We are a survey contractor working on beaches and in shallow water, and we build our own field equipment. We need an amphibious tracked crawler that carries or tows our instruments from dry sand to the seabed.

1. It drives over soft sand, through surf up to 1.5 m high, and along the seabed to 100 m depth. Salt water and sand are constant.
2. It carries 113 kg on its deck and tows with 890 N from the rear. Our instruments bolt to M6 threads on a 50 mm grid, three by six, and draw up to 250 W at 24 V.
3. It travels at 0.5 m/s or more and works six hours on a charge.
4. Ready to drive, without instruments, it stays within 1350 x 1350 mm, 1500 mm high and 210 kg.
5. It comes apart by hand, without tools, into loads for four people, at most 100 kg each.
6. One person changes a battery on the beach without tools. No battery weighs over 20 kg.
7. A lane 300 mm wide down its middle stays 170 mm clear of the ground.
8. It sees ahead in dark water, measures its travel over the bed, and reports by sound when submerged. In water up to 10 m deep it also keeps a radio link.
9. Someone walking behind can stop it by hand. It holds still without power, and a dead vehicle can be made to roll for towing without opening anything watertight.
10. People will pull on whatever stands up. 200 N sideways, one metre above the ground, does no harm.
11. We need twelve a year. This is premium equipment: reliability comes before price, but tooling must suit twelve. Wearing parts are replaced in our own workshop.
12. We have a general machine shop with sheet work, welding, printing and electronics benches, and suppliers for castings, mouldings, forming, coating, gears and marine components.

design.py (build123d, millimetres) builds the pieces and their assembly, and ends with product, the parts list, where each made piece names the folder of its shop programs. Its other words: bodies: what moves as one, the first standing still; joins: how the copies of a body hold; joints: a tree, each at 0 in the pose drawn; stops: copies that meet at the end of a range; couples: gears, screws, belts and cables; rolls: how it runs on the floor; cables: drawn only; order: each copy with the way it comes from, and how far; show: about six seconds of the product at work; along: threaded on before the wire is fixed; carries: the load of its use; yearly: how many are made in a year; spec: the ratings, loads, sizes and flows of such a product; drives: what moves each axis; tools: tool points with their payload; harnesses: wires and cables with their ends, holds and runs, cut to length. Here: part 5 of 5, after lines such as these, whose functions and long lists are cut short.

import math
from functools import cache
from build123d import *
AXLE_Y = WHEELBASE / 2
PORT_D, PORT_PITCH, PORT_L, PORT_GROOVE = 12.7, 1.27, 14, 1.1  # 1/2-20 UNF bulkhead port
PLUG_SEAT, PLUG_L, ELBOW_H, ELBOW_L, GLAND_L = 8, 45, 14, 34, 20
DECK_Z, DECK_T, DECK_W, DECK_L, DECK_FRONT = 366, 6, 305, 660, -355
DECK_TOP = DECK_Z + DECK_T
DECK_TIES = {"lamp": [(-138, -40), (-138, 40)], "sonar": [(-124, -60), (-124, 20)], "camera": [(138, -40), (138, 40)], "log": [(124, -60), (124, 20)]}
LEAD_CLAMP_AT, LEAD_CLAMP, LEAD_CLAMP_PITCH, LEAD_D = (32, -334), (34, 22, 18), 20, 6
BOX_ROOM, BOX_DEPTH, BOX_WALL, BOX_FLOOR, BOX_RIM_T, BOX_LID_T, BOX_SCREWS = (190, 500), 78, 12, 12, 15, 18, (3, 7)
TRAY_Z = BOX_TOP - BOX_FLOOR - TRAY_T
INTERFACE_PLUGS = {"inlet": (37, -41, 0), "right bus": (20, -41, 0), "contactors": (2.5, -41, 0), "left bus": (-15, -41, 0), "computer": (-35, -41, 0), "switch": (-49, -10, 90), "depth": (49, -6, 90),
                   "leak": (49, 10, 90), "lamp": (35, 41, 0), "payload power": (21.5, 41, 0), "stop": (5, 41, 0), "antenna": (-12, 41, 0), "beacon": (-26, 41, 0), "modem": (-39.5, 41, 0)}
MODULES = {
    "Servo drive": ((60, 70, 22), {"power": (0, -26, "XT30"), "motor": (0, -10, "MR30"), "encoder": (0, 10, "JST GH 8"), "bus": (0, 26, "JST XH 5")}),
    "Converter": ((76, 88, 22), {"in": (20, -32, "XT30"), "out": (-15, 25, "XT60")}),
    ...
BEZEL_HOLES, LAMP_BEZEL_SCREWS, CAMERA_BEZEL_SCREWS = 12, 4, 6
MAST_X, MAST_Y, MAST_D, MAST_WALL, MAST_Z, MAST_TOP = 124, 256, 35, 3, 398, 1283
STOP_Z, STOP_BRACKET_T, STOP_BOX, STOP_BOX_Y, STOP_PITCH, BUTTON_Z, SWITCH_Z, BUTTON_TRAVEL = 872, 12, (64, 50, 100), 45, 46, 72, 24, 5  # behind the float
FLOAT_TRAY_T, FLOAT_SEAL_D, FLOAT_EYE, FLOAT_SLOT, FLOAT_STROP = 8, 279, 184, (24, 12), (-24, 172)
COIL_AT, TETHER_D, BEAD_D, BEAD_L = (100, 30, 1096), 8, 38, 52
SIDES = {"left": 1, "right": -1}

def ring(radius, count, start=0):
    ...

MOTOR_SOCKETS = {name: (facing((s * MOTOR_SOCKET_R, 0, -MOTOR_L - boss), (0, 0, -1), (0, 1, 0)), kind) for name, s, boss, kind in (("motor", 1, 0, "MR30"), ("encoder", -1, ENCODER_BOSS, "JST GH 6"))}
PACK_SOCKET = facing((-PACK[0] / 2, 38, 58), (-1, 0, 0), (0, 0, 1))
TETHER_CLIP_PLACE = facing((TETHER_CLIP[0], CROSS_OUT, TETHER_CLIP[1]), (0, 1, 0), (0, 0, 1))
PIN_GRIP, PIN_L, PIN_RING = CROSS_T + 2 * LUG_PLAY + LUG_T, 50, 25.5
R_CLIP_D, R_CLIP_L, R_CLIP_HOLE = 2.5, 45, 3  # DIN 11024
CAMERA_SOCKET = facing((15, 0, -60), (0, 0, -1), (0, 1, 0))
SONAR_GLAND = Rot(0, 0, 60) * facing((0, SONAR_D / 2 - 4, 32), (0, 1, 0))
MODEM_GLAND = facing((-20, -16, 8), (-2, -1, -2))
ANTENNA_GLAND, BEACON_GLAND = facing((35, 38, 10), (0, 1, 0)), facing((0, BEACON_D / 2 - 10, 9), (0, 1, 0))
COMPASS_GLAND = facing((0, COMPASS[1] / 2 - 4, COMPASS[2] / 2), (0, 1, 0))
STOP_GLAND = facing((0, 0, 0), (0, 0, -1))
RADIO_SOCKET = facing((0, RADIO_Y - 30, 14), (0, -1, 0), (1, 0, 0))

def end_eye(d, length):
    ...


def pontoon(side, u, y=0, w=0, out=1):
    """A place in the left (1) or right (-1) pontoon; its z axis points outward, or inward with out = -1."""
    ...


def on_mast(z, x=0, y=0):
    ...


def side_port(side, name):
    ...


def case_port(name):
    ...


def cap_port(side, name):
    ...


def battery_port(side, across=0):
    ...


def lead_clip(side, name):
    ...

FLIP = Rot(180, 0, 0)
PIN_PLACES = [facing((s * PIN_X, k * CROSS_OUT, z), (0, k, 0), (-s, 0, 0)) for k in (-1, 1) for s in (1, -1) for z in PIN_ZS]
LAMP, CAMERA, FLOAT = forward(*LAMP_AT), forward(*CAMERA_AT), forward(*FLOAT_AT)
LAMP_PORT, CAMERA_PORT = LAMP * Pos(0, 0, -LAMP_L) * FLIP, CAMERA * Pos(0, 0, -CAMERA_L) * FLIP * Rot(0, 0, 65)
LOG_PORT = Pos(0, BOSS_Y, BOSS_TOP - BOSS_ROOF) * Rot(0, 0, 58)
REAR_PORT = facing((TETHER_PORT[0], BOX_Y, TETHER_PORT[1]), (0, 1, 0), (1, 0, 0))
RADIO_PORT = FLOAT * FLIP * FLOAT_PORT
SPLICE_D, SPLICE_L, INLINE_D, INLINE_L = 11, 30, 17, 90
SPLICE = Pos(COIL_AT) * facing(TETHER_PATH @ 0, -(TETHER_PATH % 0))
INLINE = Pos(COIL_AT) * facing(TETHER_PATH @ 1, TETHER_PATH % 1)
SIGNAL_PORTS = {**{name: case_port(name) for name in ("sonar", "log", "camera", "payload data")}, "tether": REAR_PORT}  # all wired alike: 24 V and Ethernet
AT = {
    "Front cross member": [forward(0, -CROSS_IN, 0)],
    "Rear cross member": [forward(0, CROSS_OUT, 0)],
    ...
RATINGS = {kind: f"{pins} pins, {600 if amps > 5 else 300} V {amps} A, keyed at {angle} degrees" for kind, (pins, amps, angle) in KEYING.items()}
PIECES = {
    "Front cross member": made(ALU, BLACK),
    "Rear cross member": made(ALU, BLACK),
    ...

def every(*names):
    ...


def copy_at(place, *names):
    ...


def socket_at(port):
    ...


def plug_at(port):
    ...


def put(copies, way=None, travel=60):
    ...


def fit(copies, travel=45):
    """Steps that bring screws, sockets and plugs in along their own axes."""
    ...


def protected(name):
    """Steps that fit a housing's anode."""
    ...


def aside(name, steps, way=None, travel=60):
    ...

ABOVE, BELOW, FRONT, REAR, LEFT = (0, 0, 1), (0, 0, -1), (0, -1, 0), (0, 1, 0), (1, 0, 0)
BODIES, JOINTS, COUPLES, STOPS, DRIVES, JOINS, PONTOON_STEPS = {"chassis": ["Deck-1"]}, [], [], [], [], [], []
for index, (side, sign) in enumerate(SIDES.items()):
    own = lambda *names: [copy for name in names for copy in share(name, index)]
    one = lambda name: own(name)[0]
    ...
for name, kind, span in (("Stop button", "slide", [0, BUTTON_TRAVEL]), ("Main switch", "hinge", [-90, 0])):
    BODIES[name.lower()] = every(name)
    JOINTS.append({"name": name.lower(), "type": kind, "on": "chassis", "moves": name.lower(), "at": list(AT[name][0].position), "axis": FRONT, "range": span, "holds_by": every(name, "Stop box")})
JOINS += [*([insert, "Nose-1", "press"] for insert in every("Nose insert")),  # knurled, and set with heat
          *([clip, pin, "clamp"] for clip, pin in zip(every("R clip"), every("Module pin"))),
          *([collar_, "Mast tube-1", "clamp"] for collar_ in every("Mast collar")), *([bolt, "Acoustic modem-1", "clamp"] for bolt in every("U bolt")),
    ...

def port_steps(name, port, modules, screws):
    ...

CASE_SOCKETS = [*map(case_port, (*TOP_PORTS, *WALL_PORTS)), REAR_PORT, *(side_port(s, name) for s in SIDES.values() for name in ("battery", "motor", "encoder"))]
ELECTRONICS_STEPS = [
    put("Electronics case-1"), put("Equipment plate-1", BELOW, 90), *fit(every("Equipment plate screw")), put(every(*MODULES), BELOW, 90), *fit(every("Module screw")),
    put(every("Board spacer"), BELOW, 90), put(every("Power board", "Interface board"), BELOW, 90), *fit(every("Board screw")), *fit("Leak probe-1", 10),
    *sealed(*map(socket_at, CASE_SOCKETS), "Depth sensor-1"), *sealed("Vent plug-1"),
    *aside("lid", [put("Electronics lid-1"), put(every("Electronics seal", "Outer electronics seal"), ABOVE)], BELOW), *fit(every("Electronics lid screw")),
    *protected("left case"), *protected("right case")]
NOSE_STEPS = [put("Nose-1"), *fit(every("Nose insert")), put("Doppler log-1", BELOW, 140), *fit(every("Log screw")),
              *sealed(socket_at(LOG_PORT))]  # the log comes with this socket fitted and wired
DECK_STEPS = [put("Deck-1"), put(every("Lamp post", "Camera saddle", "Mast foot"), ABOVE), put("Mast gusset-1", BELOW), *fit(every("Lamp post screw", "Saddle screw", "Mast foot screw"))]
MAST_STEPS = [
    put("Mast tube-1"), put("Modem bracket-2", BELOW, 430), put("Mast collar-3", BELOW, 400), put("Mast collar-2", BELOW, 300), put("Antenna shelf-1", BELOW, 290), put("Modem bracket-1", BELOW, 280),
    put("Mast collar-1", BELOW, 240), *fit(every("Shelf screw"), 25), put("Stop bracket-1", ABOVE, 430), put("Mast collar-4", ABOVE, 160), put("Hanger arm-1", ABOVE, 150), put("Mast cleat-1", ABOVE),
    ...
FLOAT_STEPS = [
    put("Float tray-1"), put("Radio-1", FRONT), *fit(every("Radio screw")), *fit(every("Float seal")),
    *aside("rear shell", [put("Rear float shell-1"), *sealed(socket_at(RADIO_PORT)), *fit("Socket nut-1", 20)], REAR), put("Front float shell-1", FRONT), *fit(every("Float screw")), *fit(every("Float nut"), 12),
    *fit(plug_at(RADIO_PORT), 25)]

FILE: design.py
# The cable plugs are moulded on their leads and go on with them
ORDER = [
    *aside("electronics", ELECTRONICS_STEPS), put(every("Chassis rail"), ABOVE), *aside("deck", DECK_STEPS, ABOVE), *fit(every("Deck screw", "Gusset screw"), 55),
    put("Front cross member-1", BELOW, 140), put("Rear cross member-1", REAR), *fit(every("Rail dowel"), 25), *fit(every("Rail screw", "Gusset end screw", "Deck edge screw", "Tow eye", "Tether eye"), 42),
    *aside("nose", NOSE_STEPS, FRONT, 80), *fit(every("Nose screw", "Deck corner screw"), 25), put("Sonar-1", ABOVE, 100), put("Lead clamp-1", ABOVE), *fit(every("Sonar screw", "Lead clamp screw")),
    *aside("lamp", [*port_steps("Lamp", LAMP_PORT, ["LED module", "LED emitter"], every("Bezel screw")[:LAMP_BEZEL_SCREWS]),
                    put("Lamp plate-1", REAR), *fit(every("Lamp housing screw")), *protected("lamp")], ABOVE, 110), *fit(every("Lamp plate screw"), 37),
    *aside("camera", [*port_steps("Camera", CAMERA_PORT, ["Camera module"], every("Bezel screw")[LAMP_BEZEL_SCREWS:]), *protected("camera")], ABOVE), {"put": every("Camera band"), "in_place": "tied"},
    *aside("mast", MAST_STEPS, ABOVE, 130), *fit(every("Mast bolt", "Mast knob"), 70), *fit("Mast nut-1", 20), *fit("Large cable clip-3", 20), *fit("Clip screw-5", 20),
    *PONTOON_STEPS, *({"put": [pin], "path": [list(at.z_axis.direction * (PIN_L + 3)), list(at.x_axis.direction * 60)]} for pin, at in zip(every("Module pin"), PIN_PLACES)),
    *(put(clip, at.x_axis.direction, R_CLIP_L) for clip, at in zip(every("R clip"), PIN_PLACES)),
    *aside("hook", [put("Float hook-1"), put("Hook nut-1", ABOVE)], BELOW, 30), *fit("Hook nut-2", 20), {"group": "float", "steps": FLOAT_STEPS}, {"put": ["@float"], "path": [[0, 0, 11], [0, -60, 0]]},
    *fit([plug_at(port) for port in (*CASE_SOCKETS, LAMP_PORT, LOG_PORT, CAMERA_PORT)], 40),
    # The tether is coiled in the hand and then hung up
    {"put": every("Tether", "Tether splice", "Chafe sleeve", "Tether connector", "Cable float"), "in_place": "wound"}, {"put": ["Coil strap-1"], "in_place": "tied"}]

# ======== Wiring
# 54 V, 17 A a pack: each has a 25 A fuse inside and a 20 A fuse on the power board, and feeds its own servo drive through a 200 V DC contactor and a 15 A fuse.
# Both feed the converter through diodes. The main switch joins the packs' wake pins to their minus; without it their outputs are dead, so no plug is parted live.
# A pack's lead stays on the pack; its other end comes off the electronics case's side, to go on the charger or out with the pack.
# 24 V, 14.3 A: the converter feeds the interface board, which fuses computer, Ethernet switch, lamp, beacon, modem, antenna, payload, the drives' logic and the stop circuit.
# The payload gets 250 W, and the converter has the reserve to blow its fuse if its lead floods.
# 5 V, 0.1 A: the interface board's regulator feeds its controller, the depth sensor and the leak probe; the drives feed their encoders, the computer its inertial unit and the compass.
# Motors, brakes, encoders and the pods' leak probes: a servo drive each, over the motor and encoder leads; the drives take their orders over RS-485. There are no fans.
# Start: each drive reports its bus dead, which shows that no contact has welded; the precharge relays charge it through 100 ohms, and then the contactors close.
# Stop: one contact of the red button feeds the coils of contactors and precharge relays, the other the drives' torque enable and brake outputs. Striking it cuts the drives,
# and the brakes' springs stop and hold the tracks. The controller does the same on a leak or a lost link.
# Camera, sonar, Doppler log, payload and the float's radio: 24 V and Ethernet from the switch, each over one 8-pin lead.
# These five sockets are wired and keyed alike, and their leads may change places. Every other kind of outside lead has a key of its own.
# A dead crawler: the brakes stay on, and the drive dog is drawn from each hub, so that it can be towed or rolled.

BUS = ["+24V_DRIVE", "+24V_RUN", "RS485_A", "RS485_B", "GND"]
PINS = {
    "inlet": ["GND", "+24V"], "left bus": BUS, "right bus": BUS, "contactors": ["PRECHARGE_LOW", "COIL_LOW", "COIL_HIGH", "VSENSE", "GND", "WAKE"],
    "computer": ["+24V_HOST", "GND", "HOST_RX", "HOST_TX", "MODEM_RX", "MODEM_TX", "GNSS_RX", "GNSS_TX"], "switch": ["GND", "+24V_SWITCH"], "depth": ["+5V", "GND", "DEPTH"],
    "leak": ["LEAK", "GND"], "lamp": ["+24V_LAMP", "GND", "LAMP_DIM"], "payload power": ["GND", "+24V_PAYLOAD"], "stop": ["+24V_STOP", "COIL_HIGH", "+24V_RUN", "WAKE", "GND"],
    "antenna": ["+24V_GNSS", "GND", "GNSS_RX", "GNSS_TX"], "beacon": ["+24V_BEACON", "BEACON_LOW"], "modem": ["+24V_MODEM", "GND", "MODEM_RX", "MODEM_TX"]}
PHASES, PAIRS, HEADING = ["U", "V", "W"], ["TX+", "TX-", "RX+", "RX-"], ["+5V_COMPASS", "GND", "COMPASS_RX", "COMPASS_TX"]
ENCODER, POD_LEAK = ["+5V_ENC", "GND", "DATA+", "DATA-", "+24V_BRAKE", "BRAKE_LOW"], ["POD_LEAK", "POD_LEAK_RETURN"]
LINK = ["+24V_LINK", "GND", *PAIRS]
AMPS = {"lamp": 0.5, "stop": 1, "antenna": 0.1, "beacon": 0.1, "modem": 0.4, "payload power": 10.4, "sonar": 0.35, "log": 0.2, "camera": 0.2, "tether": 0.35, "payload data": 0.5}
PACK_AMPS, DRIVE_AMPS, BRAKE_AMPS = 17, 10, 0.42
FREE = {  # cut lengths between the ends and holds of each harness
    "24 V wires": [80], "antenna wires": [125], "beacon wires": [120], "camera module wires": [190], "camera wires": [85], "compass wires": [80, 110, 85],
    "computer wires": [85], "contactor wires": [80, 115, 90], "converter wires": [100, 95], "depth wires": [60], "inertial wires": [105], "lamp wires": [55],
    "leak wires": [65], "LED wires": [140], "left battery wires": [76], "left bus wires": [130, 75], "left drive wires": [65], "left encoder wires": [108, 100],
    "left feedback wires": [60], "left motor wires": [110], "left pack wires": [85], "left phase wires": [60], "log wires": [95], "modem wires": [130],
    "network wires": [85], "payload data wires": [145], "payload power wires": [100], "radio wires": [135], "right battery wires": [76], "right bus wires": [90, 90],
    "right drive wires": [65], "right encoder wires": [108, 100], "right feedback wires": [60], "right motor wires": [110], "right pack wires": [85],
    "right phase wires": [60], "sonar wires": [120], "stop wires": [85], "switch wires": [60], "tether wires": [195], "antenna lead": [175, 285],
    "beacon lead": [275, 105, 430, 265], "camera lead": [180, 81, 300], "compass lead": [175, 180], "float lead": [275], "lamp lead": [250, 83, 195],
    "left battery lead": [310], "left encoder lead": [330, 280], "left motor lead": [380, 345], "log lead": [58, 315, 80, 350], "modem lead": [265],
    "right battery lead": [310], "right encoder lead": [330, 280], "right motor lead": [380, 345], "sonar lead": [170, 80, 340], "stop lead": [160, 190, 420],
    "tether lead": [190, 250],
}
HARNESSES = []


def lead(copy, place, by="lead", reach=0, **more):
    """A harness end that leaves along a place's z axis."""
    return {"on": copy, "by": by, "at": list((place * Pos(0, 0, reach)).position), "out": list(place.z_axis.direction), "row": list(place.x_axis.direction), **more}


def pigtail(port):
    return lead(socket_at(port), port * FLIP, reach=PORT_L)


def cable_plug(port):
    drawn = plug_at(port)
    leaves = Pos(ELBOW_L, 0, ELBOW_H) * Rot(0, 90, 0) if drawn.startswith("Angled") else Pos(0, 0, PLUG_L)
    return lead(socket_at(port), port * Pos(0, 0, PLUG_SEAT) * leaves, "mould", drawn=drawn, keyed=RATINGS[drawn.split()[-2].title()])


def module_plug(name, socket, index=0):
    (_, _, height), sockets = MODULES[name]
    x, y, kind = sockets[socket]
    return lead(f"{name}-{index + 1}", AT[name][index] * Pos(-x, y, height), kind, keyed="numbered sleeve")


def power_plug(number):
    return {"board": "Power board-1", "ref": f"J{number}", "keyed": "numbered sleeve"}


def interface_plug(name):
    return {"board": "Interface board-1", "ref": f"J{list(INTERFACE_PLUGS).index(name) + 1}", "keyed": "numbered sleeve"}


def clipped(place, d):
    return {"by": copy_at(place, "Large cable clip", "Small cable clip"), "at": list((place * Pos(0, 0, d / 2 + 2.5)).position), "along": list(place.y_axis.direction)}


def tied(copy, at, along):
    return {"tie": copy, "at": list(at), "along": list(along)}


def taped(copy, x, y, z=TRAY_Z - 24, along=REAR):
    return {"by": "tape", "on": copy, "at": [x, y, z], "along": list(along)}


def coiled(pot, z0, z1):
    """A turn of spare wire, so that a module can be connected outside its housing."""
    return [(pot * Pos(x, y, z0 + (z1 - z0) * k / 3)).position for k, (x, y) in enumerate(ring(20, 4, 45))]


def cores(nets, amps):
    """Net, pin, colour and current of each conductor."""
    signals = iter(["white", "green", "yellow", "blue", "orange", "brown"])
    for k, net in enumerate(nets):
        feeds = net.startswith(("+", "PACK", "DRIVE", "HOTEL"))
        yield net, str(k + 1), "red" if feeds else "black" if net == "GND" else next(signals), amps if feeds or net in PHASES or net.endswith(("GND", "LOW", "HIGH")) else 0.01


def harness(name, a, b, way, after, cover=None, spur=None, **conductors):
    """One run from a to b, over points and holds. A spur, a point and an end, goes on from b."""
    lengths, holds = iter(FREE.get(name, [])), {}
    via = ["a", next(lengths, 0)]
    for stop in way:
        if isinstance(stop, dict):
            holds[f"h{len(holds) + 1}"] = stop
            via += [f"h{len(holds)}", next(lengths, 0)]
        else:
            via.append(list(stop))
    ends, runs = {"a": a, "b": b}, [{"via": [*via, "b"], **({"cover": cover} if cover else {})}]
    if spur:
        ends["c"] = spur[1]
        runs.append(["b", next(lengths, 0), list(spur[0]), "c"])
    HARNESSES.append({"name": name, **({"after": after} if after else {}), "ends": ends, "holds": holds, "runs": runs, **conductors})


def wires(name, a, b, nets, size, amps, *way, after="Vent plug-1", cover="twisted"):
    harness(name + " wires", a, b, way, after, cover, wires=[[net, f"a.{pin}", f"b.{pin}", f"{size} {colour}", current] for net, pin, colour, current in cores(nets, amps)])


def cable(name, a, b, nets, kind, d, amps, *way):
    harness(name + " lead", a, b, way, None, cables=[{"kind": f"{len(nets)}x{kind}", "d": d, "from": "a", "to": "b", "cores": [[net, pin, pin, colour, current] for net, pin, colour, current in cores(nets, amps)]}])


HEAVY, POWER, LIGHT, FINE = "AWG12 silicone", "AWG16 silicone", "AWG22 PTFE", "AWG26 PTFE"
for index, (side, s) in enumerate(SIDES.items()):
    pack, feed, stator = ["GND", f"PACK_{side[0].upper()}", "WAKE"], ["GND", f"DRIVE_{side[0].upper()}"], f"Motor stator-{index + 1}"
    wires(f"{side} pack", lead(f"Battery pack-{index + 1}", AT["Battery pack"][index] * PACK_SOCKET, "MR60", fitted_in_place=True), pigtail(battery_port(s)), pack, HEAVY, PACK_AMPS, after=f"Battery pack-{index + 1}", cover=None)
    cable(f"{side} battery", cable_plug(side_port(s, "battery")), cable_plug(battery_port(s)), pack, "4 black rubber cable", 11, PACK_AMPS, (s * 262, -192, 215))
    wires(f"{side} battery", pigtail(side_port(s, "battery")), {**power_plug(1 + index), "fitted_in_place": True}, pack, HEAVY, PACK_AMPS, (s * 60, -210, 263), cover=None)
    wires(f"{side} drive", power_plug(3 + index), module_plug("Servo drive", "power", index), feed, POWER, DRIVE_AMPS, (s * 52, -139, 272), cover=None)
    wires(f"{side} phase", module_plug("Servo drive", "motor", index), pigtail(side_port(s, "motor")), PHASES, POWER, DRIVE_AMPS, (s * 66, -105, 272), cover=None)
    cable(f"{side} motor", cable_plug(side_port(s, "motor")), cable_plug(cap_port(s, "motor")), PHASES, "1.5 black rubber cable", 8, DRIVE_AMPS, (s * 235, -40, 235), clipped(lead_clip(s, "motor"), 8),
          (s * 218, 290, 218), (s * 188, 365, 280), (s * 188, 425, 295))
    wires(f"{side} feedback", module_plug("Servo drive", "encoder", index), pigtail(side_port(s, "encoder")), ENCODER + POD_LEAK, FINE, BRAKE_AMPS)
    cable(f"{side} encoder", cable_plug(side_port(s, "encoder")), cable_plug(cap_port(s, "encoder")), ENCODER + POD_LEAK, "0.14 black screened twisted-pair cable", 6, BRAKE_AMPS,
          (s * 205, 0, 245), clipped(lead_clip(s, "encoder"), 6), (s * 226, 290, 192), (s * 200, 345, 252), (s * 194, 380, 273))

    # In the pod the wires lie in a loop beside the brake, so that they can be plugged in before the cap goes on
    on_motor = lambda name: lead(stator, AT["Motor stator"][index] * MOTOR_SOCKETS[name][0], MOTOR_SOCKETS[name][1])
    round_brake = lambda u, angle: pontoon(s, u, AXLE_Y + ring(41, 1, angle)[0][0], ring(41, 1, angle)[0][1]).position
    wires(f"{side} motor", on_motor("motor"), pigtail(cap_port(s, "motor")), PHASES, POWER, DRIVE_AMPS, round_brake(-170, -20), round_brake(-164, 20), after=f"Wear sleeve-{index + 1}", cover=None)
    harness(f"{side} encoder wires", on_motor("encoder"), pigtail(cap_port(s, "encoder")), [round_brake(-178, 170), round_brake(-160, 140)], f"Wear sleeve-{index + 1}",
            spur=(round_brake(-170, 200), lead(f"Leak probe-{index + 2}", AT["Leak probe"][index + 1], reach=5)),
            wires=[[net, f"c.{POD_LEAK.index(net) + 1}" if net in POD_LEAK else f"a.{pin}", f"b.{pin}", f"{FINE} {colour}", current] for net, pin, colour, current in cores(ENCODER + POD_LEAK, BRAKE_AMPS)])
    wires(f"{side} bus", interface_plug(f"{side} bus"), module_plug("Servo drive", "bus", index), BUS, FINE, BRAKE_AMPS, taped(*(("Navigation computer-1", 45, -8), ("Converter-1", -46, 5))[index]))

wires("converter", power_plug(5), module_plug("Converter", "in"), ["GND", "HOTEL"], POWER, 7, taped("Servo drive-2", -28, -100, TRAY_Z - 26))
wires("24 V", module_plug("Converter", "out"), interface_plug("inlet"), PINS["inlet"], POWER, 14.3, (-63, 57, 270), cover=None)
wires("contactor", interface_plug("contactors"), power_plug(6), PINS["contactors"], FINE, 0.12, taped("Converter-1", -14, 15), taped("Inertial unit-1", -12, -95))
wires("computer", interface_plug("computer"), module_plug("Navigation computer", "io"), PINS["computer"], FINE, 0.55, (15, 55, 280), cover=None)
wires("inertial", module_plug("Navigation computer", "imu"), module_plug("Inertial unit", "port"), ["+5V_IMU", "GND", "IMU_RX", "IMU_TX"], FINE, 0.2, (18, -55, 284))
wires("network", module_plug("Navigation computer", "net"), module_plug("Ethernet switch", "computer"), PAIRS, FINE, 0.01, (68, 60, 283))
wires("switch", interface_plug("switch"), module_plug("Ethernet switch", "power"), PINS["switch"], LIGHT, 1.2, (31, 100, 278), cover=None)
for name, over in {"tether": (5, 170, 262), "payload data": (72, 170, 266), "sonar": (12, 166, 280), "log": (42, 168, 288), "camera": (69, 168, 290)}.items():
    wires(name, module_plug("Ethernet switch", name), pigtail(SIGNAL_PORTS[name]), LINK, FINE, AMPS[name], over)
wires("compass", module_plug("Navigation computer", "compass"), pigtail(case_port("compass")), HEADING, FINE, 0.04, *(taped("Electronics case-1", BOX_ROOM[0] / 2 - 2, y, 300) for y in (70, 175)))
for name, over in {"lamp": (-70, 170, 284), "stop": (-52, 176, 286), "antenna": (-40, 200, 285), "beacon": (-12, 205, 285), "modem": (12, 205, 278), "payload power": (-56, 198, 272)}.items():
    wires(name, interface_plug(name), pigtail(case_port(name)), PINS[name], POWER if AMPS[name] > 1 else LIGHT, AMPS[name], over)
wires("depth", interface_plug("depth"), pigtail(side_port(-1, "service")), PINS["depth"], FINE, 0.01, (-70, 120, 280))
wires("leak", interface_plug("leak"), lead("Leak probe-1", AT["Leak probe"][0], reach=5), PINS["leak"], FINE, 0.01, (-74, 142, 272))
wires("LED", pigtail(LAMP_PORT), lead("LED module-1", AT["LED module"][0] * Pos(15, 0) * FLIP, "solder"), PINS["lamp"], FINE, AMPS["lamp"], *coiled(LAMP, -28, -25), after=socket_at(LAMP_PORT), cover=None)
wires("camera module", pigtail(CAMERA_PORT), lead("Camera module-1", AT["Camera module"][0] * CAMERA_SOCKET, "JST GH 6"), LINK, FINE, AMPS["camera"], *coiled(CAMERA, -130, -92), after=socket_at(CAMERA_PORT))
wires("radio", pigtail(RADIO_PORT), lead("Radio-1", AT["Radio"][0] * RADIO_SOCKET, "JST GH 6"), LINK, FINE, AMPS["tether"], after="@rear shell")

BLUE_DATA = "0.14 blue screened twisted-pair cable"
under_deck = lambda name: [tied("Deck-1", (x, y, DECK_Z - LEAD_D / 2 - 0.5), REAR) for x, y in DECK_TIES[name]]
up_mast = lambda angle, z: tied("Mast tube-1", (on_mast(z) * Rot(0, 0, angle) * Pos((MAST_D + LEAD_D) / 2 + 0.5, 0)).position, BELOW)
in_clamp = {"by": "Lead clamp-1", "at": [*LEAD_CLAMP_AT, DECK_TOP + LEAD_CLAMP[2] / 2], "along": list(REAR)}
from_gland = lambda name, place: lead(f"{name}-1", AT[name][0] * place, reach=GLAND_L)
cable("lamp", cable_plug(LAMP_PORT), cable_plug(case_port("lamp")), PINS["lamp"], "0.5 blue PUR cable", LEAD_D, AMPS["lamp"], (-136, -172, 372), (-140, -115, 352), *under_deck("lamp"), (-190, 135, 305))
cable("camera", cable_plug(CAMERA_PORT), cable_plug(case_port("camera")), LINK, BLUE_DATA, LEAD_D, AMPS["camera"],
      (136, -160, 368), (142, -115, 342), *under_deck("camera"), (137, 105, 370), (125, 145, 445), (88, 172, 465))
cable("sonar", from_gland("Sonar", SONAR_GLAND), cable_plug(case_port("sonar")), LINK, BLUE_DATA, LEAD_D, AMPS["sonar"],
      (-123, -140, 369), *under_deck("sonar"), (-124, 100, 370), (-100, 142, 450), (-50, 168, 468))
cable("log", cable_plug(LOG_PORT), cable_plug(case_port("log")), LINK, BLUE_DATA, LEAD_D, AMPS["log"],
      in_clamp, (52, -240, 378), (100, -180, 380), (123, -128, 368), *under_deck("log"), (123, 88, 370), (95, 122, 455), (45, 160, 478))
cable("modem", from_gland("Acoustic modem", MODEM_GLAND), cable_plug(case_port("modem")), PINS["modem"], "0.5 black rubber cable", LEAD_D, AMPS["modem"], (120, 218, 518), (50, 218, 478))
cable("compass", from_gland("Compass", COMPASS_GLAND), cable_plug(case_port("compass")), HEADING, "0.25 black rubber cable", LEAD_D, 0.04, (48, 312, 622), up_mast(180, 545), (74, 244, 470))
cable("antenna", from_gland("Satellite antenna", ANTENNA_GLAND), cable_plug(case_port("antenna")), PINS["antenna"], "0.5 black rubber cable", LEAD_D, AMPS["antenna"],
      (85, 330, 640), up_mast(130, 565), (60, 282, 505), (-35, 255, 470))
cable("beacon", from_gland("Beacon", BEACON_GLAND), cable_plug(case_port("beacon")), PINS["beacon"], "0.5 black rubber cable", LEAD_D, AMPS["beacon"],
      (124, 328, 1265), (120, 292, 1150), up_mast(130, 1060), up_mast(160, 960), (88, 272, 878), (104, 292, 790), (122, 292, 640), up_mast(95, 555), (95, 292, 485), (10, 262, 455))
cable("stop", from_gland("Stop box", STOP_GLAND), cable_plug(case_port("stop")), PINS["stop"], "0.34 black rubber cable", LEAD_D, AMPS["stop"],
      up_mast(55, 720), (140, 291, 640), up_mast(55, 545), (118, 302, 470), (20, 290, 490), (-45, 215, 490))
cable("tether", cable_plug(REAR_PORT), lead("Tether splice-1", SPLICE, "mould", SPLICE_L), LINK, "0.25 green PUR cable", TETHER_D, AMPS["tether"], (-15, 352, 272), (22, 322, 262), clipped(TETHER_CLIP_PLACE, 8), (150, 316, 268), (168, 330, 340))
cable("float", lead("Tether connector-1", INLINE, "mould", INLINE_L), cable_plug(RADIO_PORT), LINK, "0.25 black rubber cable", LEAD_D, AMPS["tether"], (84, 130, 1218), (84, 212, 1165))

# A red lanyard ties each pair of pins together, so that they can't get lost
LANYARDS = [{"d": 3, "finish": "#c0281e plastic", "through": [["chassis", list((pin * Pos(0, 0, PIN_RING)).position + (0, 0, 16 * s)), [s * pin.x_axis.direction.X, 0, 2]]
                                                           for pin, s in ((low, 1), (high, -1))]} for low, high in zip(PIN_PLACES[::2], PIN_PLACES[1::2])]
# Strops of 3 mm Dyneema take the tether's pull from the eyes of its braid to the eye bolt and to the float's tray. Each is shorter than the lead beside it, which stays slack
STROPS = [{"d": 3, "finish": "black fabric", "through": [["chassis", list(end.position), list(way)] for end, way in ends]} for ends in (
    ((SPLICE * end_eye(SPLICE_D, SPLICE_L), (-1, 1, -2)), (AT["Tether eye"][0] * Pos(6, 0, 23), BELOW)),
    ((INLINE * end_eye(INLINE_D, INLINE_L), (1, -1, -1)), (FLOAT * Pos(*FLOAT_STROP), REAR)))]

product = {
    "name": "Amphibious tracked crawler robot",
    "yearly": 12,
    "pieces": {name: entry if "bought" in entry else {"folder": name.lower().replace(" ", "_"), **entry} for name, entry in PIECES.items()},
    "bodies": BODIES,
    "joins": JOINS,
    "joints": JOINTS,
    "couples": COUPLES,
    "stops": STOPS,
    "drives": DRIVES,
    "rolls": {"along": FRONT, "wheels": [["left drive", "Outer sprocket-1"], ["right drive", "Outer sprocket-2"]]},  # the sprockets roll on the belts, and those on the ground
    "tools": [{"on": "Deck-1", "at": [0, 0, DECK_TOP], "payload_kg": 113}],
    "carries": [{"on": ["Deck-1"], "newtons": 1110}],
    "harnesses": HARNESSES,
    "cables": LANYARDS + STROPS,
    "order": ORDER,
    "show": [{"light": True, "seconds": 0.5}, {"move": {"roll": 1500}, "seconds": 3}, {"move": {"roll": 0}, "seconds": 3}, {"move": {"stop button": BUTTON_TRAVEL}, "seconds": 0.3}],
    "spec": {"grams": 177000, "size": [1219, 1219, None], "volts": 54, "watts": 670, "run_hours": 6, "ip": 68, "depth_m": 100, "use": "vehicle, outdoor, wet",
             "loads": [{"on": "Tow eye-1", "newtons": 890, "way": REAR}]},
}
